**Background**

Feed, seed and cement plants still stack filled bags on pallets by hand at the end of the line. They need a robot arm, with its own stand and gripper, that takes each bag off a roller conveyor and lays it on a pallet. A machine builder will make 400 a year.

**Goals**

- Carry 110 kg, gripper included, at a reach of 2.4 m.
- Handle paper and woven bags of up to 40 kg, 600 mm long, 350 mm wide and 100 to 180 mm thick.
- Stack 400 bags an hour, two shifts a day.
- Load pallets from 0.15 m above the floor to a stack height of 1.8 m, with bag centres 1.3 to 1.8 m from the robot's turning axis.
- Serve a conveyor and pallets spread over 300° around it.
- Keep bags level, and lay them in any direction.
- Keep hold of the bag when power or air fails.

**Constraints**

- The conveyor has 60 mm rollers at a pitch of 102 mm and is open underneath.
- The tool face follows ISO 9409-1-125-6-M10, so that customers' other grippers fit.
- The site supplies 400 V three-phase and air at 6 bar. The control cabinet stands apart.
- The air is full of abrasive dust, and the machine is hosed down: IP67.
- Safety follows ISO 10218-1, including release of a trapped person without drive power.
- The stand's feet fit within a floor area 1,050 mm square.
- Arm, stand and gripper together weigh at most 1,600 kg.
- Making one complete machine should cost no more than 28,000 euros.
- The builder can't grind gear teeth, and tooling must pay for itself within a year.

## Design

**What the stack and the bag ask for**

The top layer ends at 1.8 m, and the gripper must let go above the bags already lying there. The gripper and wrist need 0.75 m above that, so the wrist pivot must reach 2.55 m. The lowest layer puts it at 0.90 m. The bag only ever turns about a vertical axis, so four driven axes are enough.

At full reach the load puts 110 × 9.81 × 2.4 = 2,590 N m on the waist. It also has an inertia of 110 × 2.4² = 634 kg m².

**Keeping the bag level without a motor**

A six-axis arm could do the job, but it needs two more motors and reducers. One of them would hold the load's 110 × 9.81 × 0.22 = 237 N m at the wrist all day. A gantry would put its legs where the pallets have to go.

I choose a linkage. Two rods and an elbow plate carry the frame's attitude out to the wrist, so the flange stays level. This serves the cost aim most of all.

The levelling pivots lie 300 mm from the main ones, 30° above horizontal at the rear and 45° at the front. With the front pair at the rear pair's angle, the front rod would pass through dead centre when the upper arm droops 30°. As placed, within the working range the levers never fall below 103 mm at the rear and 78 mm at the front.

**Reach and the height of the stand**

The arms are 945 and 1,025 mm long. The controller limits the angle between them to 155°, which gives 1,923 mm from shoulder to wrist. With 260 mm at the shoulder and 220 mm at the wrist, reach is 2,403 mm.

On the floor, the shoulder would be at 0.74 m. The top layer at 1.8 m radius would then need √(1.32² + 1.81²) = 2.24 m between shoulder and wrist, which the arms don't have. A 900 mm pedestal cuts this to 1.60 m. The bottom layer then needs the lower arm to lean 78°, out of 85°.

**Both arm drives at the shoulder**

A motor and reducer at the elbow would weigh 84 kg. They would add 84 × 9.81 × 0.92 = 760 N m to the lower arm's drive, more than it has to spare. So the upper arm's drive also sits at the shoulder and works through a 420 mm crank and a rod. Both sides use the same reducer, motor and flange.

- **Lower arm:** 24 N m × 192.75 × 0.85 = 3,930 N m rated, 7,860 peak. The load takes 110 × 9.81 × 0.92 = 993 N m. With the arm's own weight I estimate 3,640 at full reach, still to be tested. At the 85° lean that becomes 3,640 × cos 5° / cos 13° = 3,720. Only 5 % is left, so the castings' weights must confirm it before release, or a balancing spring be added.
- **Upper arm:** the same drive, against 110 × 9.81 × 1.025 = 1,106 N m from the load, plus part of the arm's weight.
- **Waist:** 20 × 3.55 × 35.61 × 0.85 = 2,150 N m rated, 6,400 peak. Bringing the load to 145°/s in 0.5 s takes 3,200, before the arm's own inertia, which is yet to be added. The reducer's own bearings carry 20,580 N m of tilt. The load at full reach, and the whole arm taken 1 m out, give 2,590 + 925 × 9.81 × 1.0 = 11,700.
- **Flange:** 6 × 57 × 0.85 = 290 N m rated. A 110 kg plate 0.8 m square needs 273 to reach 400°/s in 0.3 s.

The lower arm is bolted to the left reducer and rests on a ball bearing on the crank. That bearing floats on its journal, so small errors between the two reducer seats don't lock it.

**A hollow waist for the cables**

A motor on the waist's axis would block the harness. I set it 187.5 mm to one side and drive a hollow reducer through gears of 33 and 117 teeth. They are 42CrMo4, hobbed after quenching and tempering, because the shop can't grind hard flanks.

Seven cables and hoses rise through a 98 mm bore. They lie loose there to take the twist. Four of them end at the motors and boards on the frame. The other three, with the wrist motor's feedback cable, run on inside both arms and hang in a service loop at the wrist. A conduit takes the gripper's lines round the last axis.

**Iron, aluminium and plate**

Base, frame, arms, crank and rods are sand-cast in ductile iron. Patterns should pay back at 400 a year, where permanent moulds for pieces this large hardly would. Cores make the arms hollow: the upper arm is about 130 mm wide with 9 mm walls. Each casting needs draft, and stock on its faces and seats.

The wrist housing is cast in A356, since its weight hangs at the end of the arm. The pedestal is welded from S235 tube and plate, and its foot pads are faced after welding. The arm's shafts and pins are 42CrMo4, with chromed tracks under the seals at the main pivots. Covers and the connector box are laser-cut sheet.

**Forks that pass between the rollers**

Suction leaks on dusty woven bags, and side clamps squeeze the filling out of shape. Two forks of seven tines, at the rollers' 102 mm pitch, lift the bag from below. Each tine is 14 mm wide in a 42 mm gap.

Closed, the forks leave 414 mm across, and 203 mm under the screw heads of the raised press plate. The plate comes down 125 mm to steady thinner bags.

Each fork has a 63 mm cylinder. It pulls 1,680 N on an 86 mm lever, so 145 N m holds the fork shut. Half a 40 kg bag right at the tips needs 37. Check valves trap the air if the supply fails.

**Stopping and letting go**

Every axis has a spring-applied brake. At the shoulder, 32 N m × 192.75 gives 6,170 N m against the 3,720 it has to hold. Four sunk keys on the frame release the brakes, as long as the cabinet supplies 24 V. Someone may be trapped just when the mains are off, so before I release the arm for building, the cabinet must feed the keys from a battery as well; its capacity has still to be worked out, and it adds a little to the cost. The model still lacks this battery. Polyurethane buffers catch the arms beyond their working range.

**Building it up and looking after it**

1. Bolt the waist reducer into the frame, add the base, and set them on the pedestal. Fit the waist motor.
2. Fit the right reducer, then bolt the crank to it, working through the empty left cheek.
3. Slide the lower arm, with its bearing, onto the crank's journal, then fit the left reducer and both shoulder motors.
4. Add the upper arm, drive rod, wrist, levelling rods and elbow plate.
5. Draw in the harness, fill the oil, and screw on the gripper, built separately.

Pins through reamed holes reset the axes after a motor change. Motors come off from outside.

**Check against the brief**

- **110 kg at 2.4 m:** reach met, 2,403 mm. Holding torque to be tested. If a full 110 kg hangs below the gripper, I estimate 4,020 N m, 2 % over the rating; the brief counts the gripper in.
- **Bags:** sizes met, 414 mm across, 84 to 203 mm thick, and 626 mm of tines for the 600 mm length. Mass met: the gripper is estimated at 42 kg, and even at 60 kg it leaves 50 for the bag.
- **400 an hour, two shifts:** to be tested. The planned cycle is 6.8 s, or about 530 an hour, with a 95° turn. Wider turns, motor heat and reducer life must still be worked out.
- **Stack and spread:** met. The top layer takes 1.60 m of 1.92, the bottom one 78° of 85°, and the waist turns 330° for the 300° asked.
- **Level, any direction:** met, with ±300° at the flange.
- **Holding on after a failure:** to be tested.
- **Roller pitch, tool face and supplies:** met, with tines at 102 mm, six M10 on a 125 mm circle, 400 V motors and 6 bar cylinders.
- **IP67 and ISO 10218-1:** to be tested. Brake release with the mains off is not met until the cabinet has its battery.
- **Feet:** met, 920 mm square of 1,050.
- **Mass:** met on an estimate of 1,327 kg of 1,600.
- **28,000 euros:** not costed; prices for parts and tooling are needed before release. Passive levelling, shared shoulder drives and sand castings serve it.
- **Shop limits:** no ground gear teeth. Tooling payback is not costed.

These weak spots remain:

- If the upper arm's drive stalls at peak with the arm stretched, the rod carries 7,860 / (0.42 × sin 25°) = 44 kN. I estimate 55 kN on the lower arm's support bearing, above its static rating of about 46 kN. Before release it needs a stronger bearing, or a lower torque limit near full stretch; it is also inspected after any crash.
- The opening tines dip, so a bag drops about 70 mm onto the stack. Beside another bag the forks must open above it, and the drop grows by that bag's thickness, to 70 + 180 = 250 mm. The buyer must say whether the bags bear it; if not, the forks must be redrawn to need less room beside the bag as they open.
- The tall stand costs reach near the floor beyond about 2 m; pallets need 1.8.

design.py (build123d, millimetres) builds the pieces and their assembly, and ends with product, the parts list, where each made piece names the folder of its shop programs. Its other words: bodies: what moves as one, the first standing still; joins: how the copies of a body hold; joints: a tree, each at 0 in the pose drawn; loops: pins that close a linkage; couples: gears, screws, belts and cables; cables: drawn only; order: each copy with the way it comes from, and how far; show: about six seconds of the product at work; stands: false if it is held, hung or bolted down; mounted: what a wall, door or bench holds; yearly: how many are made in a year; spec: the ratings, loads, sizes and flows of such a product; drives: what moves each axis; tools: tool points with their payload; unit: two parts of one bought reducer or screw; tolerances: datums, sizes and fits that matter, by piece. Part 1 of 5:

FILE: design.py
"""Four-axis parallel-link palletizing robot, 110 kg at 2.4 m, on its pedestal and with a fork gripper for bags."""

import math
from functools import cache
from typing import NamedTuple

from build123d import *


PX, NX, PY, NY, PZ, NZ = (1, 0, 0), (-1, 0, 0), (0, 1, 0), (0, -1, 0), (0, 0, 1), (0, 0, -1)
SIDES = (-1, 1)  # left, right
PITCH = {3: 0.5, 4: 0.7, 5: 0.8, 6: 1, 8: 1.25, 10: 1.5, 12: 1.75, 16: 2, 24: 3}
CLEAR = {3: 3.2, 4: 4.5, 5: 5.5, 6: 6.6, 8: 9, 10: 11, 12: 13.5, 16: 17.5, 24: 26}
FINE, BULKHEAD = 1.5, 20  # pitch of the locknuts and oil plugs; thread of the round sockets and the vent
DRAFT, STOCK, LEAD_IN = 1.5, 3, 0.8
PRESS, SLIP, RING_FIT = {30: 0.05, 40: 0.06, 110: 0.09}, 0.04, 0.015  # on the shaft's diameter; the last is m6
DRAWN_IN, PUSH = 0.04, 0.02  # for what goes in on the standing robot: p6, with a puller stud, and g6, by hand
TIGHT = 0.03  # a bore that takes a bearing's outer ring is N7
SEAL_FIT, KEY_PLAY = 0.35, 0.1  # a rubber case's oversize to DIN 3760; a key h9 in a keyway D10
SHEET, CORED = 2.5, 58
EDGE_BREAK, CORED_EDGE = 0.4, 1.5  # chamfer on the cut edges that a hand meets, and radius at the mouths of the upper arm's cores
CLAMP_HOLE = 6.6  # for the screws that hold a casting on the machine's table


class Cut(NamedTuple):
    """Machined round features of one size. The points lie on the finished face, and way points out of the metal."""

    kind: str  # face, pocket, seat (H7), lead-in, spigot, groove, drill or tap
    way: tuple
    points: list
    d: float
    depth: float  # of a face: the height cleared above it
    other: float = 0  # the diameter that is open already; round a spigot, the diameter cleared
    fine: float = 0  # the pitch of a thread that isn't coarse
    sunk: float = 0  # the depth of the countersink on a drilled or tapped hole


class Reducer(NamedTuple):
    """A two-stage cycloidal reducer, along z from its output face."""

    r: float
    length: float
    flange_r: float
    flange: tuple
    spigot: float  # behind the flange, with the O-ring that holds the oil
    cord: float
    ring_r: float
    screw: int
    bore_r: float
    crank_r: float
    post_r: float
    hub_r: float  # of the input gear
    hollow_r: float
    pilot_d: float
    pins: int
    ratio: float

    @property
    def pinion_r(self):
        return self.crank_r / (1 + (self.ratio - 1) / self.pins)


class Motor(NamedTuple):
    """An AC servo motor, along z from its flange face, with the shaft toward -z."""

    square: float
    flange: float
    flats: float
    corners: float
    length: float
    cover: float
    spigot_d: float
    circle_r: float
    screw: int
    shaft_d: float
    shaft: float
    key: float
    rotor_r: float
    seal_d: float
    cable_d: float


def polar(r, angle, *z):
    return (r * math.cos(math.radians(angle)), r * math.sin(math.radians(angle)), *z)


def ring(r, count, *z, start=None):
    """Points evenly round a circle; they straddle the x axis unless start is given."""
    return [polar(r, (180 / count if start is None else start) + 360 * k / count, *z) for k in range(count)]


def link(origin, rise):
    """The place of a link: its x rises from straight ahead by that angle, and its z is the pivot axis, to the robot's right."""
    forward, up = polar(1, rise)
    return Plane(origin, x_dir=(-forward, 0, up), z_dir=PY).location


def spot(place, *point):
    return tuple((place * Pos(*point)).position)


def way(place, *direction):
    return tuple((Vector(spot(place, *direction)) - place.position).normalized())


def facing(point, way, x_dir=None):
    return Plane(point, x_dir=x_dir, z_dir=way).location


# ---- Axes and pose
PEDESTAL_H = 900
SHOULDER_OUT, SHOULDER_UP = 260, 742.5
LOWER_L, UPPER_L, CRANK_L, LEVEL_L = 945, 1025, 420, 300
FLANGE_OUT, FLANGE_DOWN = 220, 251.5
LEAN, DROOP, FORK_OPEN = 32, 54, 50  # lower arm from upright, upper arm below level, forks from shut
REAR_PIVOT, FRONT_PIVOT = polar(LEVEL_L, 150), polar(LEVEL_L, 45)
SIDE = link((-SHOULDER_OUT, 0, SHOULDER_UP), 0)  # the shoulder, in the frame

# ---- Drives
WAIST_RV = Reducer(190, 120, 220, (62, 98), 22, 3, 206, 12, 172, 120, 120, 85, 62, 160, 60, 35.61)
ARM_RV = Reducer(142, 137.5, 162.5, (90, 120), 5, 2, 152, 12, 127, 63, 92, 24, 0, 100, 52, 192.75)
WRIST_RV = Reducer(80, 60, 95, (22, 46), 14, 3, 87.5, 8, 70, 36, 42, 17, 0, 50, 40, 57)
RING_SCREWS, PILOT_H, POST_ANGLES = 16, 5, [[a + b for b in (-16, 0, 16)] for a in (60, 180, 300)]
CASE_BOLTS, CASE_GRIP = ring(ARM_RV.ring_r, 4), 16  # sunk screws that hold a shoulder reducer without its motor flange
FACE_RINGS, FACE_GROOVE, OIL_WAY = {"outer": 210, "inner": 130, "wrist": 60}, (4, 2.3), 10  # O-rings of 3 mm cord in the carriers' faces
ARM_MOTOR = Motor(180, 22, 88, 90, 285, 45, 114.3, 100, 12, 32, 40, 10, 50, 55, 14)
WAIST_MOTOR = ARM_MOTOR._replace(length=220, shaft=79)
WRIST_MOTOR = Motor(110, 12, 54, 58, 168, 52, 95, 65, 8, 19, 30, 6, 32, 35, 10)
MOTOR_SEAL_W, FEEDBACK_D = 7, 7
PLUG_PLATE, PLUG_PAD, PLUG_TONGUE, PLUG_BOLTS = (44, 38, 6), 4, 7, [(-17, 14), (17, -14)]
GLAND_AT, GLAND_H = (-7, 11), 14  # power, feedback
PLUG_HOOD, HOOD_H, HOOD_SHIFT = (-22, 12, -12, 9, 2), 20, -6  # the wrist motor's plug is angled
CARRIER_BOLTS = [polar(ARM_RV.post_r, a) for post in POST_ANGLES for a in post]
CRANK_BOLTS, BASE_BOLTS = ring(114, 24), ring(135, 15)
FLANGE_BOLTS = [polar(52, a + b) for a in (30, 150, 270) for b in (-15, 15)]
MODULE, GEAR_TEETH, PINION_TEETH, BACKLASH = 2.5, 117, 33, 0.06
GEAR_Z, GEAR_W, GEAR_WEB, GEAR_BORE, GEAR_PILOT, GEAR_BOLTS = 362, 28, 14, 118, 134, ring(77, 6)
HUB_D, HUB_OD, HUB_W, HUB_AT, HUB_SHOULDER = 130, 165, 18, GEAR_W + 2, 136  # 61826, between the centre gear and the frame
PINION_W, PINION_L, PINION_HUB_R, SET_SCREW_AT = 32, 71, 26, 20
MOTOR_BEARING = -59  # where the waist motor stands round the axis
MOTOR_AT = polar(MODULE * (GEAR_TEETH + PINION_TEETH) / 2, MOTOR_BEARING)

# ---- Mastering: a pin passes through two reamed holes with the frame straight ahead, the lower arm upright and the upper arm level
MASTER_D, MASTER_DEEP = 10, 12
WAIST_MARK, POST_TOP, TAB_Z = (253, -15), 262, (310, 340)  # radius and bearing
LOWER_MARK, CRANK_MARK = (188, -10), (180, 61)  # on the links
WRIST_MARK = 22.5  # from the front; a gauge with two pins joins the housing's rim and the flange's

# ---- Pedestal
TOP_W, TOP_T, LEG_W, LEG_WALL, LEG_R, LEG_AT = 890, 30, 120, 6, 12, 330
PAD_T = TOP_T - 1  # the top under the base's feet, faced after welding
SOLE_W, SOLE_T, ANCHOR_PITCH, TIE_Z = 260, 20, 200, 160
LEG_L, LEG_GAP = PEDESTAL_H - PAD_T - SOLE_T, 2 * LEG_AT - LEG_W
TOP_HOLES, TOP_HOLE_D = ring(230, 4), 40
WEB_T, WEB_AT, WEB_NOTCH = 10, 285, (250, 490)
TOP_EDGE = 1  # chamfer on the plasma-cut edge

# ---- Base
SKIRT_R, SKIRT_Z, BASE_TOP, BASE_WALL, BASE_DECK, BASE_SEAT = 360, 15, 184, 15, 160, 200
FOOT_H, FOOT_SPOT, SKIRT_NOTCH = 50, 47, (30, 12)
FOOT = [(300, -115, 8), (405, -115, 25), (492, -30, 25), (492, 30, 25), (405, 115, 25), (300, 115, 8)]
FOOT_RIB = [(404, 44, 0), (346, 191, 3)]  # reach, height and draft at its root and its top
STOP_PADS = (45, 166, 15)  # degrees from the rear: first, last, step
FOOT_BOLTS = [polar(400, a + b) for a in (45, 135, 225, 315) for b in (-7.5, 7.5)]
SLEEVES, SLEEVE_D, SLEEVE_L = [FOOT_BOLTS[2], FOOT_BOLTS[6]], 35, 36
BOX_X, BOX_DEEP, BOX_W, BOX_Z, BOX_LIP = 385, 190, 550, (28, 186), 30
BOX_WINDOW, BOX_MID, SOCKET_T, NECK_W = (240, 66), 107, 4, 384
NECK_ROOM, LID_OPENING = (-170, 170, 50, 160, 8), (BOX_LIP - BOX_W / 2, BOX_W / 2 - BOX_LIP, BOX_LIP, BOX_DEEP - BOX_LIP, 8)  # inside their gaskets
PANEL_SIZE, PANEL_AT, PANEL_OPENING = (268, 150), (137, BOX_MID), (-104, 104, -51, 51, 8)
STRIP, RIVET_D, RIVET_HEAD = (8, 3), 7, 2  # the rivet nuts' heads stop the lid and the panels on their foam strips
BOX_BOLTS = [(y, BOX_MID + s * 44) for y in (-159, -53, 53, 159) for s in SIDES]
LID_BOLTS = [(x, s * y) for xs, y in (((40, 140), BOX_W / 2 - 13), ((13, BOX_DEEP - 13), 90)) for x in xs for s in SIDES]
PANEL_MIDS = [(s * PANEL_AT[0], PANEL_AT[1]) for s in (1, -1)]  # with the sockets, blank
PANEL_BOLTS = [(x, s * y) for x, y in ((-125, 45), (0, 67), (125, 45)) for s in SIDES]
SOCKETS = {"power": (180, 120), "signal": (85, 140), "air": (85, 75)}
POWER_BOLTS, POWER_WINDOW = [(x, y) for x in (-51.5, 51.5) for y in (-16, 16)], (82, 35)  # housing size 16 B
TUBE_LANES = [(280, 14), (230, 14), (125, 14), (330, 10), (178, 8), (22, 8), (73, 10)]  # angle and diameter: axes 1 to 4, signals, gripper, air
WINDOW_LANES = [(45 + 1.5 * b, BOX_MID + 0.7 * a, d) for angle, d in TUBE_LANES for a, b in [polar(27, angle)]]
EARTH_AT, DRAIN_WALL = (160, 105), (-283, -258)
TUBE_D, TUBE_BORE, TUBE_Z, TUBE_WAY_R, TUBE_GROOVE, TUBE_MOUTH = 110, 98, (172, 454), 58, 11, 2
TUBE_SEAL, V_RING = (130, 12), (6, 9)  # outside and width; section and fitted width
GUARD_GRIP = 2.4  # the edge guard and the V-ring are stretched over the tube by this
STOP_R, STOP_D, STOP_Z = 310, 40, (212, 350, 400)
GAUGE_AT = (312, -148, BASE_TOP + 10)

# ---- Frame
FRAME_Z, FRAME_TOP, MOTOR_Z = BASE_SEAT + WAIST_RV.flange[1], 435, 440
OUTPUT_Y, CHEEK_Y, MOTOR_Y, POCKET_Y = 112, (165, 234), 285, 280
RING_Y = (OUTPUT_Y + ARM_RV.flange[0], OUTPUT_Y + ARM_RV.flange[1])
DISH_RIM, DISH_H = 12, MOTOR_Y - RING_Y[1]
LEFT_CHEEK = [(-166, -323, 14), (121, -323, 14), (0, 0, 180)]
RIGHT_CHEEK = [(-218, -323, 14), (121, -323, 14), (0, 0, 180), (*REAR_PIVOT, 52), (-632, -150, -400)]
CHEEK_WALL = [(-179.5, -330, 10), (131, -330, 10), (150, -110, 10), (0, -120, 60), (-140, 18, 10), (-179.5, 18, 10)]  # inside the left cheek
CHEEK_BACKS = [-SHOULDER_OUT - along for along in (CHEEK_WALL[0][0], RIGHT_CHEEK[0][0] - RIGHT_CHEEK[0][2])]
FLOOR = [(-392, -228, 14), (-58, -228, 14), (0, -180, 14), (-30, 0, 14), (64, 174, 14), (-6, 228, 14), (-392, 228, 14)]  # it runs on behind both cheeks, onto the drum
FLOOR_Z, DRUM_R = (408, 431), 190
CHEEK_COVE, DRUM_COVE, COVE_INSET = 12, 20, 10  # radii on the floor and under it, and how far from its edge they end
CHEEK_CREST, CREST_Y = [(0, 0, 168), (138, 138, 28), (10, 188, 14)], (163, 189)
EAR_POCKETS = [[(-185, 62, 8), (-275, 100, 8), (-208, -135, 8)], [(-66, 170, 8), (-215, 180, 8), (-215, 108, 8), (-172, 88, 8)]]
STOP_BLOCK = [(70, -215, 8), (130, -215, 8), (176, -135, 8), (176, -106, 6), (125, -106, 8), (70, -145, 8)]
BUFFER_H, UPPER_DRAIN = 20, (0, -240, 332)
DAMPER, ELBOW_DAMPER, DAMPER_FLOOR = (60, 44, BUFFER_H), (60, 30, 30), 2  # buffer blocks, each on a steel plate
STOP_DROOP, NOSE_BEARING, NOSE_R, NOSE_Y = 121, 13, (160, 220), (115, 157)  # axis 3's lower stop: a nose on the crank meets a buffer on the right cheek
NOSE_STOP = Rot(0, 0, 180 - STOP_DROOP + NOSE_BEARING) * Pos(0, -BUFFER_H)
STOP_RISE, NOSE_W = 21, 42  # axis 3's upper stop: the nose's other flank meets a second buffer
RISE_STOP = Rot(0, 0, 180 + STOP_RISE + NOSE_BEARING) * Pos(0, NOSE_W + BUFFER_H)
NOSE_BLOCK = [(NOSE_R[0] - 8, -42, 6), (192, -42, 8), (NOSE_R[1] + 2, -20, 8), (NOSE_R[1] + 2, 0, 3), (NOSE_R[0] - 2, 0, 3)]
CABLE_PAD = (-210, 500, 66, 46, 90)  # on the left cheek's rear face
MOTOR_BOSS, RIM_BLOCK = (-96, 100, -112, 112, 68), (150, 196, 14)  # the block on the left cheek's rim: bearing, reach, half width
LEVEL_PLUG = spot(Pos(*MOTOR_AT) * Rot(0, 0, MOTOR_BEARING), 10, MOTOR_BOSS[2], 394)
BOARD_BOX = [(-178, -325, 22), (132, -325, 22), (132, -180, 20), (105, -152, 10), (0, -195, 170), (-105, -152, 10), (-150, -152, 20), (-178, -180, 20)]
BOARD_ROOM, GASKET, REBATE = (-155, 110, -303, -197, 20), (7, 5), 3.3
COVER_BOLTS = [(-166, -312), (-70, -317), (25, -317), (120, -312), (124, -249), (120, -186), (58, -183), (-58, -183), (-164, -186), (-170, -249)]
BUTTONS_AT, BUTTON_PITCH, BRAKE_BOARD, STANDOFF_H = (-10, -283), 26, (140, 36), 12  # boards
BUTTON_STRIP, BUTTON_GUARD, GUARD_WEB = (104, 20, 7), (136, 32, 16), 3
GUARD_BOLTS, GUARD_FLOOR = [(s * 61, 0) for s in SIDES], 11.5
MEASURE_AT, MEASURE_BOARD, BATTERY_AT = (-10, -231), (140, 58), (-120, -250)
BRAKE_HOLES = [(x, y) for x in (-52, 0, 52) for y in (-13, 13)]
MEASURE_HOLES = [(x, y) for x in (-65, 65) for y in (-24, 24)]
RESOLVER_PLUGS, LINE_PLUG, BATTERY_PLUG = [(28 * k - 42, -22) for k in range(4)], (48, 21), (-62, 10)
BRAKE_INLET, BRAKE_PLUG_Y, PLUG_H = (63, 0), -12.5, 8
BATTERY_HOLES, BOARD_T, STANDOFF_D = [(0, -36), (0, 36)], 1.6, 4.2
BUTTONS = [(BUTTON_PITCH * (k - 1.5), 0) for k in range(4)]
SERVICE_AT, BOARD_WAY, CHEEK_WINDOW = (88, -222), (-100, -255), (-32, -255, 196, 58)
BOARD_WAY_R, SLING_HOLE, KNOCK_OUT, CHEEK_WALL_Y = 24, 20, 22, 135
CHEEK_LANES = [(0, -13, 8), (-12, 6, 7), (-12, -6, 7), (12, 0, 7), (0, 13, 7)]  # place and diameter of the supply's cable, then those of axes 1 to 4
CLAMP_H, CLAMP_STUD = {"Short": 30, "Medium": 60, "Long": 110}, 9  # harness clamps, from the wall to the cables
CHEEK_ROOM = [(-130, -283, 22), (90, -283, 22), (126, -142, 14), (0, 0, -172), (-140, -126, 12)]
CHEEK_RECESS = [(-180, -282, 18), (92, -282, 18), (118, -152, 12), (0, 0, -178), (-176, -90, 14)]

# ---- Pivots
MAIN_D, MAIN_OD, MAIN_W, MAIN_NUT, MAIN_SEAL_D = 50, 80, 20, 14, 72  # 32010 X, GUK 50
PLATE_D, PLATE_OD, PLATE_NUT, PLATE_THROAT = 45, 75, 13, 68  # 32009 X, GUK 45
CAGE_ROOM, TRACK_D, NOSE_D = 4, 60, 56  # free behind a cup; under the seals' lips; the most that may touch a cone's small end
EYE_D, EYE_OD, EYE_W, EYE_NUT = 30, 62, 25, 10.7  # BS2-2206, GUK 30
EYE_T, EYE_LIP, EYE_GAP, PIN_GRIP, CAP_T, SEAL_W = 44, 3, 5, 32, 8, 8
PIN_SEAT = PIN_GRIP + 2
PIN_SCREW, STUB_SCREW = (8, 15, 6), (12, 20, 98)  # the screws that keep pins and stubs home: thread, counterbore and its floor
EYE_THROAT = 54
CLIP_D, CLIP_T = 65, 2  # DIN 472 62 x 2
CLEVIS_Y, CLEVIS_PIN_D, CLEVIS_PIN_END, SLEEVE_FLOOR = (27, 62), 40, 38, 48
CLEVIS_CORED, CLEVIS_PAD_R, CLEVIS_HEAD = 29, 39, (46, 3)
THRUST_D, THRUST_T = 76, EYE_GAP - 0.15  # washers beside the eyes keep the rods from rolling on their spherical bearings
SLEEVE_BORES = [(20, CLEVIS_Y[1], SLEEVE_FLOOR), (CLEAR[12], SLEEVE_FLOOR, CLEVIS_PIN_END + 2), (EYE_D + SLIP, CLEVIS_PIN_END + 2, EYE_W / 2)]
LUG_Y, LUG_FLOOR, ELBOW_Y, ELBOW_CUP = (42, 82), 16, (88, 150), 102
PLATE_Y, PLATE_CUPS, PLATE_MID = (156, 260), (192, 212), 215
ELBOW_STEP = ELBOW_CUP + MAIN_W + MAIN_NUT + 1  # the shoulder that the plate's bearings are set against
HUB_Y, EAR_Y, WRIST_CUP, BARREL_D = 60, (66, 116), 78, 70
REAR_FACE, FRONT_FACES = 238, (122, 176)  # the faces that the levelling pins stand on

# ---- Links: rows of (along, across from, across to, sideways from, sideways to)
LOWER_ROWS = [(0, -96, 96, -140, 54), (120, -93, 88, -140, 56), (250, -92, 78, -140, 68), (450, -92, 68, -140, 92),
              (650, -92, 58, -140, 118), (800, -78, 62, -140, 138), (945, -55, 57, -140, 140)]
LOWER_ROOM = [(90, -54, 50, -62, 8), (170, -72, 66, -80, 30), (250, -81, 67, -129, 57), (450, -81, 57, -129, 81),
              (640, -81, 47, -126, 104), (720, -64, 45, -100, 96), (800, -34, 42, -60, 60)]  # the front wall thickens into a bridge between the elbow's prongs
LOWER_WINDOW = [(430, -47, 16), (650, -50, 16), (650, 20, 16), (430, 27, 16)]
LOWER_LUGS = [(295, 375, 86, 24, 72), (280, 380, 84, -40, -16), (452, 522, 72, -62, 48)]  # along, top, sideways
ELBOW_PADS = [Pos(748, 72, s * 67) * Rot(0, 0, -22) for s in SIDES]  # the upper arm's tail lies flat on their buffers at 156.5 degrees between the arms
LOWER_MID, HUB_GAP, SUPPORT_Y = -88, (-70, 15), 60
HUB_GAP_END = 120  # the box's walls reach over the reducer's face and brace the left hub
SUPPORT_D, SUPPORT_OD, SUPPORT_W, SUPPORT_THROAT = 140, 175, 18, 162  # 61828, and the cored bore behind it
SUPPORT_PITCH = (SUPPORT_D + SUPPORT_OD) / 2
# The frame's two reducer seats are ground in one set-up, as are the lower arm's pilot and bearing seat; the crank's pilot is ground true to its journal: 0.06 off centre at worst.
# The bearing and its journal give 0.022 at least, and the left reducer, whose case is screwed down last, settles by 0.04 more in its two pilots.
IN_LINE = 0.04
FLOATING, JOURNAL_BAND = 0.05, [-0.02, 0.02]  # the journal is about f7, so that the support bearing slides on it
WRIST_IN_LINE = 0.05  # the wrist motor's seat to its reducer's
UPPER_ROWS = [(-265, 30, 72, -52, 52), (-210, 30, 104, -60, 60), (-150, 32, 152, -64, 64), (-70, 36, 188, -65, 65), (30, 38, 187, -65, 65),
              (200, 30, 171, -65, 65), (500, 0, 136, -65, 65), (800, -35, 89, -63, 63), (940, -50, 60, -58, 58), (1025, -50, 50, -55, 55)]
UPPER_ROOM = [(-305, 24, 52, -28, 28), (-250, 33, 64, -34, 34), (-195, 44, 88, -40, 40), (-150, 44, 136, -53, 53), (-70, 46, 178, -56, 56), (30, 47, 178, -56, 56),
              (200, 39, 162, -56, 56), (500, 9, 127, -56, 56), (800, -26, 80, -54, 54), (920, -38, 55, -48, 48), (975, -36, 42, -22, 22)]
TAIL_ROWS = [(-420, -32, 40, -58, 58), (-340, -8, 54, -62, 62), (-230, 15, 84, -79, 79), (-100, 18, 82, -79, 79), (0, 16, 72, -79, 79),
             (110, 24, 62, -77, 77), (210, 36, 60, -60, 60)]
UPPER_WINDOWS = [(105, 112, 185, 42, -4), (610, 52, 115, 44, -7), (858, 14, 122, 40, -8)]  # middle, length, width, slant
TAIL_FLUTES = [(-158, 48, 90, 26, 0, 71), (-290, 34, 85, 22, 14, 60)]  # the same, and the floor
UPPER_BOSSES = [(-72, 112), (-22, 112), (312, 120), (312, 76), (768, 54), (765, 10)]
UPPER_HOLES = [(252, 132), (248, 88), (708, 64), (703, 22)]
CRANK_ROWS = [(60, 78, 138, 44, 104), (130, 54, 137, 40, 104), (200, 27, 126, 28, 104), (250, 13, 112, -8, 102), (295, 3, 96, -58, 92), (355, -21, 71, -61, 72),
              (420, -42, 42, -60, 60)]
CRANK_ROOM = [(105, 86, 110, 30, 54), (150, 76, 102, 56, 84), (200, 58, 93, 54, 85), (250, 44, 80, 20, 76), (285, 35, 66, -4, 48), (312, 28, 58, -12, 24)]  # the neck is a box
CRANK_WEB = [(0, 0, 150), (230, -64, -86), (246, 42, 18), (240, 88, 18), (90, 104, 44)]  # the disc, blended into the neck
CRANK_Y, CRANK_MID, CRANK_RECESS = 68, 88, 126
BOW, BOW_AT, REAR_ROD_MID = 80, 185, 26
FRONT_SET = 22  # the front rod stands out by this where it passes the elbow's hubs at axis 3's lower stop
PLATE_WINDOW = [(0, 22, 48), (186, 192, 14), (-222, 139, 12)]

# ---- Wrist
WRIST_SEAT, WRIST_DECK, DECK_R = -160, -116, 110
TOOL_R, TOOL_H = 80, FLANGE_DOWN + WRIST_SEAT - WRIST_RV.flange[1]
TOOL_BOLTS, TOOL_PIN, TOOL_PILOT = ring(62.5, 6), (62.5, 0), 80  # ISO 9409-1-125-6-M10
LEFT_EAR = [(0, 0, 54), (45, -95, 20), (130, -140, 14), (205, -135, 14)]
RIGHT_EAR = [(0, 0, 54), (45, -95, 20), (130, -140, 14), (248, -138, 14), (*FRONT_PIVOT, 42), (65, 115, -60)]
EAR_FLUTE, LUG_HOLES = [(38, -62, 8), (150, -124, 8), (72, -28, 8)], [(205, 140), (205, 90)]
MAST_X, MAST_Y, MAST_W, MAST_T, MAST_BOLTS, MAST_CLIPS, MAST_ENDS = 268, 98, 36, 8, (70, 120), (215, 335), (50, 400)
HOSE_D, CLIP_EYE, CLIP_FLOOR, CLIP_W, EAR_CLIP, EAR_CLIP_RISE = 28, 25, 4, 24, (174, 76, EAR_Y[0] + 14), 10
LOOP_AT, LOOP_R = (94, -24), 46  # the leads' service loop hangs between the ears
WRIST_FILLER, FLANGE_DRAIN = (FLANGE_OUT + DECK_R, -139, 0), (-42, 33)

# ---- Gripper, from the middle of the tool flange's face
ADAPTER, SPACER = (226, 250, 12), (30, 122, 50)
RAIL_W, RAIL_H, RAIL_L, RAIL_X = 30, 60, 780, 98
RAIL_TOP = -ADAPTER[2] - SPACER[2]
SLOT = [(4.1, 0), (4.1, 2.2), (8.2, 2.2), (8.2, 4.6), (3.8, 9)]  # half of a slot 8: half width, depth
SPACER_Y, SPACER_PITCH, CLAMPED = 63, 66, 22
LEVER_L, LEVER_T, LEVER_PIN, FORK_BORE, STROKE = 95, 15, 16, 63, 80
LEVER_HUB_R, LEVER_HUB_W = 30, 40
PORTS, PORT_TOP, PORT_THREAD = (0, 148), 46, (13.2, 1.34)  # along the fork cylinder: shut, open; G1/4
LEVER_TIP = polar(LEVER_L, 90 - FORK_OPEN / 2)
TRUNNION_Y, TRUNNION_Z, TRUNNION, TRUNNION_PITCH = 350, RAIL_TOP - RAIL_H / 4, (70, 30, 47), 44
FORK_Y, FORK_Z = 214, TRUNNION_Z - LEVER_TIP[1]
HANGER_DROP, HANGER_L, HANGER_PITCH = RAIL_TOP - RAIL_H - FORK_Z, 190, 140
SHAFT_STEPS = [(36, RAIL_X - RAIL_W / 2), (30, 160), (25, 183)]  # diameter, and how far it reaches from the middle
FORK_OD, FORK_W = 55, 13  # 6006
KEYS = {"lever": (10, 8, LEVER_HUB_W), "arm": (8, 7, 22)}  # DIN 6885 B
SWING_X, SWING_T = SHAFT_STEPS[1][1], 25
TINES, TINE_PITCH, TINE_W, TINE_TOP, TINE_DROP, TINE_REACH, TINE_BEND = 7, 102, 14, 105, 270, 190, 22
TINE_AT = [TINE_PITCH * (k - TINES // 2) for k in range(TINES)]
BAR_W, BAR_T, BAR_DROPS, BAR_END, SHORT_BAR_START = 25, 12, (120, 215), 320, 155
GUIDE = (250, 100)
PRESS_BODY, PRESS_L, PRESS_BORE, PRESS_STROKE, PRESS_GUIDE, GUIDE_ROD, YOKE_T = (96, 44), 185, 25, 125, 34, 16, 16
PRESS_PLATE, PRESS_LIP, PRESS_T, PRESS_CORNER = (480, 200), 25, 4, 2
ADAPTER_PILOT = TOOL_PILOT - 0.1  # e8, so that the dowel goes in with it
VALVE_Y, VALVE_PITCH, REGULATOR_Y, REGULATOR_PITCH = 108, 70, -180, 76
RAIL_CLIPS, BUS_PLUG = (30, -35), (66, 21, -19)


# ---- Machined features
def level(points, z):
    return [(x, y, z) for x, y in points]


def shifted(points, by):
    return [(x + by[0], y + by[1]) for x, y in points]


def on_cheek(points, y):
    return [spot(SIDE, *p, y) for p in points]


def on_deck(points, height):
    """Points about axis 4, in the wrist housing."""
    return [(FLANGE_OUT + a, height, b) for a, b in points]


def eye_cuts(floor):
    eyes = [(0, 0), (LOWER_L, 0)]
    return {
        "eye faces": Cut("face", PZ, level(eyes, EYE_T), 110, STOCK + 1),
        "bearing seats": Cut("seat", PZ, level(eyes, EYE_T), EYE_OD - TIGHT, EYE_T - floor, EYE_THROAT),
        "circlip grooves": Cut("groove", PZ, level(eyes, floor + EYE_W + CLIP_T + 0.15), CLIP_D, CLIP_T + 0.15),
        "thrust faces": Cut("face", NZ, level(eyes, 0), 110, STOCK + 1),
    }


def rod_clamps(length, slope=0):
    return {"clamp holes": Cut("drill", PZ, [(x, 85 * slope, EYE_T) for x in (85, length - 85)], CLAMP_HOLE, EYE_T)}


def clevis_cuts(x):
    inner, outer = CLEVIS_Y
    return {
        "left clevis face": Cut("face", NZ, [(x, 0, -outer)], 116, STOCK + 3),
        "right clevis face": Cut("face", PZ, [(x, 0, outer)], 116, STOCK + 8),
        "pin bore": Cut("seat", NZ, [(x, 0, -outer)], CLEVIS_PIN_D, 2 * outer + 1),
        "left thrust face": Cut("face", PZ, [(x, 0, -inner)], 2 * CLEVIS_PAD_R + 2, STOCK + 1),
        "right thrust face": Cut("face", NZ, [(x, 0, inner)], 2 * CLEVIS_PAD_R + 2, STOCK + 1),
    }


def fork_cuts(x, faces, cup):
    cuts = {}
    for name, s in zip(("left", "right"), SIDES):
        way, mouth = (0, 0, s), [(x, 0, s * faces[1])]
        cuts[f"{name} boss face"] = Cut("face", way, mouth, 126, STOCK + 1)
        cuts[f"{name} cup seat"] = Cut("seat", way, mouth, MAIN_OD - TIGHT, faces[1] - cup, CORED)
        cuts[f"{name} seal seat"] = Cut("seat", way, [(x, 0, s * cup)], MAIN_SEAL_D, cup - faces[0] + 2, CORED)
    return cuts


def pin_cuts(name, way, at, face_d=96):
    return {
        f"{name} face": Cut("face", way, [at], face_d, STOCK + 1),
        f"{name} seat": Cut("seat", way, [at], EYE_D, PIN_SEAT),
        f"{name} screw": Cut("tap", way, [tuple(Vector(at) - Vector(way) * PIN_SEAT)], PIN_SCREW[0], 15),
    }


def cheek_cuts(name, s):
    way, axis = (0, s, 0), [(0, 0)]
    return {
        f"{name} flange face": Cut("face", way, on_cheek(axis, s * RING_Y[0]), 329, STOCK + 1, 276),
        f"{name} reducer seat": Cut("seat", way, on_cheek(axis, s * RING_Y[0]), 2 * ARM_RV.r, RING_Y[0] - CHEEK_Y[0] + 3, 276),
        f"{name} ring": Cut("tap", way, on_cheek(ring(ARM_RV.ring_r, RING_SCREWS), s * RING_Y[0]), 12, 26),
        f"{name} case screws": Cut("tap", way, on_cheek(CASE_BOLTS, s * RING_Y[0]), 8, 17),
    }


TOP_CUTS = {
    "foot pads": Cut("face", PZ, ring(400, 4, PAD_T), 200, TOP_T - PAD_T, 1),
    "sleeve seats": Cut("seat", PZ, level(SLEEVES, PAD_T), SLEEVE_D, 5),
    "foot bolts": Cut("tap", PZ, level(FOOT_BOLTS, PAD_T), 24, PAD_T + 6),
}
TOP_MOUTHS = {  # on the underside
    f"{name} clamp holes": Cut("lead-in", NZ, level(TOP_HOLES[k::2], 0), TOP_HOLE_D, LEAD_IN) for k, name in enumerate(("first", "second"))
}
BASE_CUTS = {
    "soles": Cut("face", NZ, ring(400, 4, 0), 210, STOCK + 1),
    "underside of deck": Cut("face", NZ, [(0, 0, BASE_DECK)], 316, STOCK + 1, 92),
    "foot holes": Cut("pocket", NZ, level(FOOT_BOLTS, 0), CLEAR[24], FOOT_H + 1),
    "sleeve seats": Cut("seat", NZ, level(SLEEVES, 0), SLEEVE_D, SLEEVE_L - 4, CLEAR[24]),
    "reducer face": Cut("face", PZ, [(0, 0, BASE_SEAT)], 360, STOCK + 1, 92),
    "reducer pilot": Cut("seat", PZ, [(0, 0, BASE_SEAT)], WAIST_RV.pilot_d, PILOT_H + 1, 92),
    "tube seat": Cut("seat", PZ, [(0, 0, BASE_SEAT - PILOT_H - 1)], TUBE_D, BASE_SEAT - PILOT_H - 1 - TUBE_Z[0], 92),
    "carrier holes": Cut("drill", PZ, level(BASE_BOLTS, BASE_SEAT), CLEAR[16], BASE_SEAT - BASE_DECK + 1),
    "foot spot faces": Cut("face", PZ, level(FOOT_BOLTS, FOOT_SPOT), 52, STOCK + 2),
    "stop holes": Cut("drill", PZ, [polar(STOP_R - 8, s * a, BASE_TOP + 9) for s in SIDES for a in range(*STOP_PADS) if a % 60 != 30], CLEAR[8], 30),
    "lifting holes": Cut("tap", PZ, ring(458, 4, FOOT_H), 16, 30),
    "foot pin holes": Cut("drill", PZ, ring(422, 4, FOOT_H), 12, 20),
    "gauge face": Cut("face", PZ, [GAUGE_AT], 84, STOCK + 1),  # for a spirit level, cut with the reducer's face
    "gauge cover": Cut("tap", PZ, [GAUGE_AT], 6, 14),
    "mastering hole": Cut("seat", PZ, [polar(*WAIST_MARK, POST_TOP)], MASTER_D, MASTER_DEEP),
    "box screws": Cut("tap", PX, [(BOX_X, y, z) for y, z in BOX_BOLTS], 8, 16),
    "earth": Cut("tap", PX, [(BOX_X, *EARTH_AT)], 6, 14),
    "drain": Cut("tap", NX, [(DRAIN_WALL[0], 0, 140)], 16, DRAIN_WALL[1] - DRAIN_WALL[0] + 5, fine=FINE),
    "drain port": Cut("tap", NZ, [(-72, 0, BASE_DECK)], 16, 14, fine=FINE),
    "oil way": Cut("drill", NZ, [(-72, 0, BASE_DECK)], OIL_WAY, BASE_SEAT - PILOT_H - BASE_DECK),
}
FRAME_CUTS = {
    "waist face": Cut("face", NZ, [(0, 0, FRAME_Z)], 476, STOCK + 1, 372),
    "waist seat": Cut("seat", NZ, [(0, 0, FRAME_Z)], 2 * WAIST_RV.r, 25, 330),
    "waist ring": Cut("tap", NZ, ring(WAIST_RV.ring_r, RING_SCREWS, FRAME_Z), 12, 27),
    "hub face": Cut("face", NZ, [(0, 0, GEAR_Z + HUB_AT)], 196, STOCK + 1, HUB_OD - 2 * STOCK),
    "hub seat": Cut("seat", NZ, [(0, 0, GEAR_Z + HUB_AT)], HUB_OD, HUB_W + 0.5, HUB_OD - 13),
    "stop pin face": Cut("face", NZ, [(-STOP_R, 0, STOP_Z[1])], 60, STOCK + 1),
    "stop pin seat": Cut("seat", NZ, [(-STOP_R, 0, STOP_Z[1])], STOP_D, STOP_Z[2] - STOP_Z[1]),
    "motor face": Cut("face", PZ, [(*MOTOR_AT, MOTOR_Z)], 250, STOCK + 1, 100),
    "motor seat": Cut("seat", PZ, [(*MOTOR_AT, MOTOR_Z)], WAIST_MOTOR.spigot_d, 10, 100),
    "motor screws": Cut("tap", PZ, level(shifted(ring(WAIST_MOTOR.circle_r, 4, start=MOTOR_BEARING + 45), MOTOR_AT), MOTOR_Z), 12, 26),
    "seal seat": Cut("seat", PZ, [(0, 0, FRAME_TOP)], *TUBE_SEAL, 116),
    **cheek_cuts("left", -1),
    "cover screws": Cut("tap", NY, on_cheek(COVER_BOLTS, -POCKET_Y), 5, 12),
    **cheek_cuts("right", 1),
    **pin_cuts("ear", PY, spot(SIDE, *REAR_PIVOT, REAR_FACE)),
    "forward buffer": Cut("tap", PZ, on_cheek([(152, STOP_BLOCK[3][1])], -110), 8, 13),
    "backward buffer": Cut("tap", PX, on_cheek([(STOP_BLOCK[0][0], -174)], -92), 8, 13),
    "crank buffer": Cut("tap", way(SIDE * NOSE_STOP, *PY), [spot(SIDE * NOSE_STOP, sum(NOSE_R) / 2, 0, NOSE_Y[0] + DAMPER[1] / 2)], 6, 14),
    "rise buffer": Cut("tap", way(SIDE * RISE_STOP, *NY), [spot(SIDE * RISE_STOP, sum(NOSE_R) / 2, 0, NOSE_Y[0] + DAMPER[1] / 2)], 6, 14),
    "clamp holes": Cut("drill", PZ, [(x, s * 116, FLOOR_Z[1]) for x in (-305, -228) for s in SIDES], CLAMP_HOLE, 24),
    "oil filler": Cut("tap", PZ, [(70, 125, FRAME_TOP + 10)], 16, 48, fine=FINE),
    "upper drain": Cut("tap", NY, [UPPER_DRAIN], 16, 14, fine=FINE),
    "oil way": Cut("drill", NY, [UPPER_DRAIN], OIL_WAY, 76),
    "level plug": Cut("tap", polar(1, MOTOR_BEARING - 90, 0), [LEVEL_PLUG], 16, 14, fine=FINE),
    "level way": Cut("drill", polar(1, MOTOR_BEARING - 90, 0), [LEVEL_PLUG], OIL_WAY, 42),
    "waist mastering hole": Cut("seat", PZ, [polar(*WAIST_MARK, TAB_Z[1])], MASTER_D, TAB_Z[1] - TAB_Z[0] + 1),
    "left mastering hole": Cut("seat", NY, on_cheek([(-LOWER_MARK[1], LOWER_MARK[0])], -CREST_Y[1]), MASTER_D, CREST_Y[1] - CREST_Y[0] + 1),
    "right mastering hole": Cut("seat", PY, on_cheek([(-CRANK_MARK[0], -CRANK_MARK[1])], CHEEK_Y[1]), MASTER_D, CHEEK_Y[1] - CHEEK_Y[0] + 1),
    "floor harness clamps": Cut("tap", PZ, level([(-95, -26), (-225, 120)], FLOOR_Z[1]), 8, 12),
    "cheek harness clamps": Cut("tap", PX, [(CHEEK_BACKS[0], -160, z) for z in (470, 512)], 8, 12),
}
DISH_CUTS = {
    "joint face": Cut("face", NZ, [(0, 0, 0)], 340, STOCK + 1, 230),
    "reducer pilot": Cut("seat", NZ, [(0, 0, 0)], 2 * ARM_RV.r, 6, 230),
    "motor face": Cut("face", PZ, [(0, 0, DISH_H)], 280, STOCK + 1, 104),
    "rim": Cut("spigot", PZ, [(0, 0, DISH_RIM + 8)], 280, 8, 340),
    "motor seat": Cut("seat", PZ, [(0, 0, DISH_H)], ARM_MOTOR.spigot_d, 34, 104),
    "ring holes": Cut("drill", PZ, ring(ARM_RV.ring_r, RING_SCREWS, DISH_RIM), CLEAR[12], DISH_RIM + 0.5),
    "motor screws": Cut("tap", PZ, ring(ARM_MOTOR.circle_r, 4, DISH_H), 12, 22),
    "oil plugs": Cut("tap", PZ, [(0, s * 109, DISH_H) for s in SIDES], 16, 38, fine=FINE),
}
LOWER_CUTS = {
    "reducer face": Cut("face", NZ, [(0, 0, -OUTPUT_Y)], 270, STOCK + 1, 70),
    "reducer pilot": Cut("seat", NZ, [(0, 0, -OUTPUT_Y)], ARM_RV.pilot_d, PILOT_H + 1, 70),
    "carrier bolts": Cut("tap", NZ, level([(x, -y) for x, y in CARRIER_BOLTS], -OUTPUT_Y), 16, 24),
    "support face": Cut("face", PZ, [(0, 0, SUPPORT_Y)], 206, STOCK + 1, SUPPORT_THROAT - 2),
    "support seat": Cut("seat", PZ, [(0, 0, SUPPORT_Y)], SUPPORT_OD - TIGHT, SUPPORT_W, SUPPORT_THROAT - 2),
    **fork_cuts(LOWER_L, ELBOW_Y, ELBOW_CUP),
    "buffer": Cut("tap", PY, [(335, 86, 48)], 6, 14),
    "rod buffer": Cut("tap", PY, [(487, 72, 22)], 6, 22),
    "elbow buffers": Cut("tap", way(ELBOW_PADS[0], *PY), [spot(pad) for pad in ELBOW_PADS], 6, 14),
    "bracket holes": Cut("tap", PY, [(x, 72, -15) for x in (483, 507)] + [(345, 84, -28)], 8, 26),
    "harness clamp": Cut("tap", NY, [(540, -90, -12)], 8, 12),
    "mastering hole": Cut("seat", NZ, [(*LOWER_MARK, LOWER_ROWS[0][3])], MASTER_D, MASTER_DEEP),
}
CRANK_CUTS = {
    "reducer face": Cut("face", PZ, [(0, 0, OUTPUT_Y)], 270, STOCK + 1, 70),
    "reducer pilot": Cut("seat", PZ, [(0, 0, OUTPUT_Y)], ARM_RV.pilot_d, PILOT_H + 1, 70),
    "journal end": Cut("face", NZ, [(0, 0, SUPPORT_Y - SUPPORT_W)], SUPPORT_D + 20, STOCK + 1, 70),
    "journal": Cut("spigot", NZ, [(0, 0, SUPPORT_Y - SUPPORT_W)], SUPPORT_D - FLOATING, SUPPORT_W + 1, SUPPORT_D + 50),  # its bearing floats
    "counterbores": Cut("pocket", NZ, level(CRANK_BOLTS, CRANK_Y - 1), 18, 13),
    "carrier holes": Cut("drill", NZ, level(CRANK_BOLTS, CRANK_Y + 12), CLEAR[10], 32.5),
    **clevis_cuts(CRANK_L),
    "clamp holes": Cut("drill", PZ, level([polar(141, a) for a in range(100, 341, 60)], OUTPUT_Y - 3), CLAMP_HOLE, 44),
    "nose face": Cut("face", PZ, [(*CRANK_MARK, NOSE_Y[1])], 84, STOCK + 1),
    "mastering hole": Cut("seat", PZ, [(*CRANK_MARK, NOSE_Y[1])], MASTER_D, MASTER_DEEP),
}
UPPER_CUTS = {
    **clevis_cuts(-CRANK_L),
    **{f"{name} {what}": cut for name, s in zip(("left", "right"), SIDES) for what, cut in {
        "lug face": Cut("face", (0, 0, s), [(0, 0, s * LUG_Y[1])], 122, STOCK + 1),
        "stub seat": Cut("seat", (0, 0, s), [(0, 0, s * LUG_Y[1])], MAIN_D, LUG_Y[1] - LUG_Y[0]),
        "stub screw": Cut("tap", (0, 0, s), [(0, 0, s * LUG_Y[0])], STUB_SCREW[0], LUG_FLOOR + 5),
        "hub face": Cut("face", (0, 0, s), [(UPPER_L, 0, s * HUB_Y)], 118, STOCK + 1),
        "equipment holes": Cut("tap", (0, 0, s), level(UPPER_BOSSES, s * 71), 12, 22, sunk=LEAD_IN),
        "strap holes": Cut("drill", (0, 0, s), level(UPPER_HOLES, s * 65), 13.5, 13, sunk=1.5),
    }.items()},
    "wrist bore": Cut("seat", NZ, [(UPPER_L, 0, -HUB_Y)], MAIN_D, 2 * HUB_Y + 1),
    "wrist bore's far mouth": Cut("lead-in", PZ, [(UPPER_L, 0, HUB_Y)], MAIN_D, LEAD_IN),
    "pin bore's far mouth": Cut("lead-in", PZ, [(-CRANK_L, 0, CLEVIS_Y[1])], CLEVIS_PIN_D, LEAD_IN),
    "buffer": Cut("tap", PY, [(-275, 92, 0)], 6, 14),
    "harness clamp": Cut("tap", NY, [(775, -32, 0)], 8, 12),
}
PLATE_CUTS = {
    "outer hub face": Cut("face", PZ, [(0, 0, PLATE_Y[1])], 122, STOCK + 1),
    "hub throat": Cut("pocket", PZ, [(0, 0, PLATE_Y[1])], PLATE_THROAT, PLATE_Y[1] - PLATE_CUPS[0] + 1, CORED - 4),
    "outer cup seat": Cut("seat", PZ, [(0, 0, PLATE_Y[1])], PLATE_OD - TIGHT, PLATE_Y[1] - PLATE_CUPS[1], PLATE_THROAT),
    **pin_cuts("rear pin", PZ, (*REAR_PIVOT, REAR_FACE)),
    "inner hub face": Cut("face", NZ, [(0, 0, PLATE_Y[0])], 122, STOCK + 1),
    "inner cup seat": Cut("seat", NZ, [(0, 0, PLATE_Y[0])], PLATE_OD - TIGHT, PLATE_CUPS[0] - PLATE_Y[0], CORED - 4),
    **pin_cuts("front pin", NZ, (*FRONT_PIVOT, FRONT_FACES[1])),
    "rear recess": Cut("pocket", NZ, [(*REAR_PIVOT, 188)], 44, 5),
}
HOUSING_CUTS = {
    "reducer face": Cut("face", NY, on_deck([(0, 0)], WRIST_SEAT), 208, STOCK + 1, 86),
    "reducer seat": Cut("seat", NY, on_deck([(0, 0)], WRIST_SEAT), 2 * WRIST_RV.r, 16, 86),
    "ring": Cut("tap", NY, on_deck(ring(WRIST_RV.ring_r, RING_SCREWS), WRIST_SEAT), 8, 24),
    "motor face": Cut("face", PY, on_deck([(0, 0)], WRIST_DECK), 153, STOCK + 1, 86),
    "motor seat": Cut("seat", NY, on_deck([(0, 0)], WRIST_SEAT + 16), WRIST_MOTOR.spigot_d, WRIST_DECK + STOCK - WRIST_SEAT - 15, 86),  # bored through with the reducer's
    "motor seat's mouth": Cut("lead-in", PY, on_deck([(0, 0)], WRIST_DECK), WRIST_MOTOR.spigot_d, LEAD_IN),
    "motor screws": Cut("tap", PY, on_deck(ring(WRIST_MOTOR.circle_r, 4), WRIST_DECK), 8, 20),
    **fork_cuts(0, EAR_Y, WRIST_CUP),
    **pin_cuts("pin", PZ, (*FRONT_PIVOT, FRONT_FACES[0]), 90),
    "ear holes": Cut("drill", PZ, level(LUG_HOLES + [(78, -66)], EAR_Y[1] - 1), CLAMP_HOLE, 42),
    "far ear hole": Cut("drill", NZ, [(78, -66, 11 - EAR_Y[1])], CLAMP_HOLE, 40),
    "deck clamp holes": Cut("drill", NY, on_deck([(-114, 50 * k) for k in (-1, 0, 1)], WRIST_SEAT + 3), CLAMP_HOLE, 50),
    "mast screws": Cut("tap", PX, [(MAST_X, y, MAST_Y) for y in MAST_BOLTS], 8, 20),
    "oil filler": Cut("tap", PX, [WRIST_FILLER], 10, 10, fine=1),
    "oil way": Cut("drill", PX, [WRIST_FILLER], 6, 66),
    "clip screw": Cut("tap", NZ, [EAR_CLIP], 6, 12),
    "mastering hole": Cut("seat", spot(Rot(0, -WRIST_MARK, 0), 1), on_deck([polar(DECK_R, WRIST_MARK)], WRIST_FILLER[1]), MASTER_D, MASTER_DEEP),
}
DRIVE_ROD_CUTS = {**eye_cuts((EYE_T - EYE_W) / 2), **rod_clamps(LOWER_L)}
REAR_ROD_CUTS = {**eye_cuts(EYE_LIP), **rod_clamps(LOWER_L, BOW / BOW_AT)}
FRONT_ROD_CUTS = {  # its two pins come in from opposite sides
    **{f"wrist {name}": cut._replace(points=[(UPPER_L, 0, cut.points[0][2])]) for name, cut in eye_cuts(EYE_LIP).items()},
    **{f"elbow {name}": cut._replace(way=(0, 0, -cut.way[2]), points=[(0, 0, EYE_T - cut.points[0][2])]) for name, cut in eye_cuts(EYE_LIP).items()},
    **rod_clamps(UPPER_L),
}

TOOL_CUTS = {
    "counterbores": Cut("pocket", NZ, level(FLANGE_BOLTS, 0), 18, 16),
    "carrier holes": Cut("drill", NZ, level(FLANGE_BOLTS, 16), CLEAR[10], TOOL_H - 15.5),
    "tool screws": Cut("tap", NZ, level(TOOL_BOLTS, 0), 10, 21),
    "tool screw cores": Cut("drill", NZ, level(TOOL_BOLTS, 0), 8.5, TOOL_H + 0.5),
    "tool pin": Cut("seat", NZ, [(*TOOL_PIN, 0)], 10, 12),
    "plug": Cut("tap", polar(1, FLANGE_DRAIN[0], 0), [polar(TOOL_R, *FLANGE_DRAIN)], 10, 12, fine=1),
    "oil way": Cut("drill", polar(1, FLANGE_DRAIN[0], 0), [polar(TOOL_R, *FLANGE_DRAIN)], 6, TOOL_R - 2),
    "mastering hole": Cut("seat", polar(1, 180 - WRIST_MARK, 0), [polar(TOOL_R, 180 - WRIST_MARK, FLANGE_DRAIN[1])], MASTER_D, 9),
}
PRESS_BOLTS, YOKE_BOLTS = ([(a * x, b * 14) for a in SIDES for b in SIDES] for x in (19, 40))
SPACER_BOLTS = [(a * RAIL_X, b * SPACER_Y + c * SPACER_PITCH / 2) for a in (1, -1) for b in SIDES for c in SIDES]
VALVE_BOLTS = [(a * VALVE_PITCH / 2, b * VALVE_Y) for b in SIDES for a in SIDES]
ADAPTER_CUTS = {
    "flange holes": Cut("drill", PZ, level(TOOL_BOLTS, 0), CLEAR[10], ADAPTER[2] + 0.5),
    "pin hole": Cut("seat", PZ, [(*TOOL_PIN, 0)], 10, 10),
    "rail holes": Cut("drill", PZ, level(SPACER_BOLTS, 0), CLEAR[8], ADAPTER[2] + 0.5),
    "valve holes": Cut("drill", PZ, level(VALVE_BOLTS, 0), CLEAR[6], ADAPTER[2] + 0.5),
    "cylinder counterbores": Cut("pocket", PZ, level(PRESS_BOLTS, PILOT_H), 11, PILOT_H + 2),
    "cylinder holes": Cut("drill", PZ, level(PRESS_BOLTS, -2), CLEAR[6], ADAPTER[2] - 1.5),
}
HANGER_CUTS = {
    "throat": Cut("pocket", PZ, [(0, 0, RAIL_W)], FORK_OD - 6, RAIL_W + 0.5),
    "bearing seat": Cut("seat", PZ, [(0, 0, RAIL_W)], FORK_OD - TIGHT, FORK_W + 0.2, FORK_OD - 6),
    "foot holes": Cut("drill", PY, [(s * HANGER_PITCH / 2, HANGER_DROP, RAIL_W / 2) for s in SIDES], CLEAR[8], CLAMPED + 1),
}
TRUNNION_CUTS = {
    "bush seat": Cut("seat", PZ, [(0, 0, TRUNNION[2])], 18, 18),
    "counterbores": Cut("pocket", PZ, [(s * TRUNNION_PITCH / 2, 0, TRUNNION[2]) for s in SIDES], 15, TRUNNION[2] - CLAMPED),
    "screw holes": Cut("drill", PZ, [(s * TRUNNION_PITCH / 2, 0, CLAMPED) for s in SIDES], CLEAR[8], CLAMPED + 0.5),
}
SPACER_CUTS = {"screw holes": Cut("drill", PZ, [(0, s * SPACER_PITCH / 2, SPACER[2]) for s in SIDES], CLEAR[8], SPACER[2] + 0.5)}
SWING_CUTS = {
    "shaft bore": Cut("seat", PZ, [(0, 0, SWING_T)], SHAFT_STEPS[2][0], SWING_T + 0.5),
    "bar screws": Cut("tap", NX, [(TINE_W / 2 + BAR_T, -drop, SWING_T / 2) for drop in BAR_DROPS], 6, 12),
}
LEVER_CUTS = {
    **{f"{name} cheek": Cut("face", (0, 0, s), [(*LEVER_TIP, (LEVER_HUB_W + s * LEVER_T) / 2)], 120, (LEVER_HUB_W - LEVER_T) / 2) for name, s in zip(("first", "second"), SIDES)},
    "shaft bore": Cut("seat", PZ, [(0, 0, LEVER_HUB_W)], SHAFT_STEPS[0][0], LEVER_HUB_W + 0.5),
    "pin bore": Cut("seat", PZ, [(*LEVER_TIP, (LEVER_HUB_W + LEVER_T) / 2)], LEVER_PIN, LEVER_T + 0.5),
    "set screw": Cut("tap", NX, [(-LEVER_HUB_R, 0, LEVER_HUB_W / 2)], 6, 16),
}
TUBE_VENT = {"vent": Cut("drill", PX, [(LEG_W / 2, 0, 60)], 6, LEG_WALL + 1)}
BOX_CUTS = {
    "lid nuts": Cut("drill", PY, [(y, BOX_Z[1], x) for x, y in LID_BOLTS], RIVET_D, SHEET + 1),
    "panel nuts": Cut("drill", PZ, level([at for mid in PANEL_MIDS for at in shifted(PANEL_BOLTS, mid)], BOX_DEEP), RIVET_D, SHEET + 1),
}
SOCKET_BOLTS = shifted(POWER_BOLTS, SOCKETS["power"])
STANDOFFS = shifted(BRAKE_HOLES, BUTTONS_AT) + shifted(MEASURE_HOLES, MEASURE_AT) + shifted(BATTERY_HOLES, BATTERY_AT)
GUARD_STANDOFFS = shifted(GUARD_BOLTS, BUTTONS_AT)
GEAR_SEAT = {"pilot": Cut("seat", NZ, [(0, 0, 0)], GEAR_PILOT, PILOT_H + 1)}
GEAR_CUTS = {
    "counterbores": Cut("pocket", PZ, level(GEAR_BOLTS, GEAR_W), 15, GEAR_W - GEAR_WEB),
    "screw holes": Cut("drill", PZ, level(GEAR_BOLTS, GEAR_WEB), CLEAR[8], GEAR_WEB + 0.5),
}
CLEVIS_PIN_CUTS = {"sleeve screw": Cut("tap", PZ, [(0, 0, CLEVIS_PIN_END)], 12, 24), "puller thread": Cut("tap", NZ, [(0, 0, -CLEVIS_Y[1] - CLEVIS_HEAD[1])], 16, 22)}
TOOL_PILOTS = {"tool pilot": Cut("seat", NZ, [(0, 0, 0)], TOOL_PILOT, 8), "carrier pilot": Cut("seat", PZ, [(0, 0, TOOL_H)], WRIST_RV.pilot_d, PILOT_H + 1)}
TOOL_WAY = {"centre oil way": Cut("drill", PZ, [(0, 0, TOOL_H)], OIL_WAY, TOOL_H - FLANGE_DRAIN[1] + 4)}
MAST_CUTS = {"clip screws": Cut("tap", PZ, [(x, 0, MAST_T) for x in MAST_CLIPS], 6, MAST_T + 2)}
FORK_SHAFT_CUTS = {f"{name} end": Cut("tap", (0, 0, s), [(0, 0, s * SHAFT_STEPS[2][1])], 8, 16) for name, s in zip(("first", "second"), SIDES)}
TINE_CUTS = {"bar screws": Cut("tap", PX, [(TINE_W / 2, -drop, 0) for drop in BAR_DROPS], 6, TINE_W + 2)}
LONG_BAR_CUTS = {"screw holes": Cut("drill", PX, [(BAR_T / 2, 0, z) for z in TINE_AT + [s * (SWING_X + SWING_T / 2) for s in SIDES]], CLEAR[6], BAR_T + 0.5)}
SHORT_BAR_CUTS = {name: cut._replace(points=[p for p in cut.points if p[2] > SHORT_BAR_START]) for name, cut in LONG_BAR_CUTS.items()}


# ---- Sketches and features that the pieces share
def belt(rolls):
    """The face inside a belt that runs anticlockwise round circles (x, y, r); a negative r is a hollow curve."""
    runs = []
    for (x0, y0, r0), (x1, y1, r1) in zip(rolls, rolls[1:] + rolls[:1]):
        angle = math.atan2(y1 - y0, x1 - x0) - math.acos((r0 - r1) / math.hypot(x1 - x0, y1 - y0))
        out = Vector(math.cos(angle), math.sin(angle))
        runs.append((Vector(x0, y0) + out * r0, Vector(x1, y1) + out * r1))
    edges = []
    for (a, b), (c, _) in zip(runs, runs[1:] + runs[:1]):
        edges += [Edge.make_line(a, b), Edge.make_tangent_arc(b, b - a, c)] if (c - b).length > 1e-6 else [Edge.make_line(a, b)]
    return Face(Wire(edges))


def outline(corners):
    """The face inside corners (x, y, radius), anticlockwise."""
    rolls, points = [], [Vector(x, y) for x, y, _ in corners]
    for before, at, after, (_, _, r) in zip(points[-1:] + points, points, points[1:] + points[:1], corners):
        a, b = (before - at).normalized(), (after - at).normalized()
        centre = at + (a + b) * (r / abs(a.cross(b).Z))
        rolls.append((centre.X, centre.Y, math.copysign(r, b.cross(a).Z)))
    return belt(rolls)


def oblong(x0, x1, y0, y1, r):
    return outline([(x0, y0, r), (x1, y0, r), (x1, y1, r), (x0, y1, r)])


def grown(room, by):
    return oblong(*(size + s * by for size, s in zip(room, (-1, 1, -1, 1, 1))))


def strip(room, width):
    """The band round an opening that its gasket lies on."""
    return Face(grown(room, width).outer_wire(), [oblong(*room).outer_wire()])


def slot(x, y, length, width, slant=0):
    dx, dy = polar((length - width) / 2, slant)
    return belt([(x - dx, y - dy, width / 2), (x + dx, y + dy, width / 2)])


def slab(face, z0, z1, edge=0, mid=None, draft=DRAFT):
    """A sketch extruded from z0 to z1 with rounded edges, and with draft both ways from a parting at mid."""
    if mid is None:
        solid = Solid.extrude(Pos(0, 0, z0) * face, (0, 0, z1 - z0))
    else:
        halves = [Solid.extrude_taper(face, (0, 0, abs(z - mid)), draft) for z in (z0, z1) if z != mid]
        halves[0] = halves[0].mirror(Plane.XY) if z0 != mid else halves[0]
        solid = Pos(0, 0, mid) * (halves[0].fuse(halves[1]) if halves[1:] else halves[0]).solid()
    rims = [e for z in (z0, z1) if z != mid for e in solid.edges().filter_by_position(Axis.Z, z - 0.01, z + 0.01)]
    return solid.fillet(edge, rims) if edge else solid


def spun(profile):
    """A profile of (r, z) or (r, z, corner radius), anticlockwise, revolved about z."""
    return Solid.revolve(Plane.XZ * outline([(*p, 0)[:3] for p in profile]), 360, Axis.Z)


def boss(at, r, z0, z1, edge=0, mid=None):
    """A round boss along z with rounded edges, and with draft both ways from a parting at mid."""
    rim = [(r - (0 if mid is None else abs(z - mid) * math.tan(math.radians(DRAFT))), z, edge * (z != mid)) for z in (z0, z1)]
    waist = [(r, mid)] if mid is not None and z0 < mid < z1 else []
    return Pos(*at) * spun([(0, z0), rim[0], *waist, rim[1], (0, z1)])


def beam(rows, corner, mid=None, step=40):
    """A box girder lofted along x through rows (x, y0, y1, z0, z1), on curves that never overshoot them."""
    rates = [[(v - u) / (b[0] - a[0]) for u, v in zip(a, b)] for a, b in zip(rows, rows[1:])]
    slopes = [rates[0], *([2 * p * q / (p + q) if p * q > 0 else 0 for p, q in zip(a, b)] for a, b in zip(rates, rates[1:])), rates[-1]]
    sections, count = [], round((rows[-1][0] - rows[0][0]) / step)
    for i in range(count + 1):
        x = rows[0][0] + (rows[-1][0] - rows[0][0]) * i / count
        k = min(sum(row[0] <= x for row in rows), len(rows) - 1) - 1
        h = rows[k + 1][0] - rows[k][0]
        t = (x - rows[k][0]) / h
        _, y0, y1, z0, z1 = [(1 - t) ** 2 * ((1 + 2 * t) * a + t * h * p) + t * t * ((3 - 2 * t) * b + (t - 1) * h * q)
                             for a, b, p, q in zip(rows[k], rows[k + 1], slopes[k], slopes[k + 1])]
        if mid is None:
            face = oblong(y0, y1, z0, z1, corner)
        else:
            low, high = (abs(z - mid) * math.tan(math.radians(DRAFT)) for z in (z0, z1))
            face = outline([(y0 + low, z0, corner), (y1 - low, z0, corner), (y1, mid, 0), (y1 - high, z1, corner), (y0 + high, z1, corner), (y0, mid, 0)])
        sections.append(Plane.YZ.offset(x) * face.outer_wire())
    return Solid.make_loft(sections)


def remove(*solids):
    add(list(solids), mode=Mode.SUBTRACT)


def blend(part, radius):
    """Rounds the inside corners where the last feature meets the piece."""
    fillet(part.edges(Select.NEW), radius)


def plate_rims(part):
    """The outline of a flat piece, on both of its faces."""
    return [edge for face in part.faces().filter_by(Plane.XY) for edge in face.outer_wire().edges()]


def skin_rim(part, face):
    """The cut edges round the side of a folded sheet that a face lies on."""
    skin = [face]
    for known in skin:
        for edge in known.edges():
            skin += [other for other in part.faces() if other not in skin and edge in other.edges() and other.normal_at(edge @ 0.5).dot(known.normal_at(edge @ 0.5)) > 0.99]
    edges = [edge for known in skin for edge in known.edges()]
    return [edge for edge in edges if edges.count(edge) == 1]


def drill_point(d):
    return d / 2 / math.tan(math.radians(70))


def tap_drill(cut):
    """Diameter and depth of the hole under a thread."""
    pitch = cut.fine or PITCH[cut.d]
    return round(cut.d - pitch, 1), cut.depth + 3 * pitch
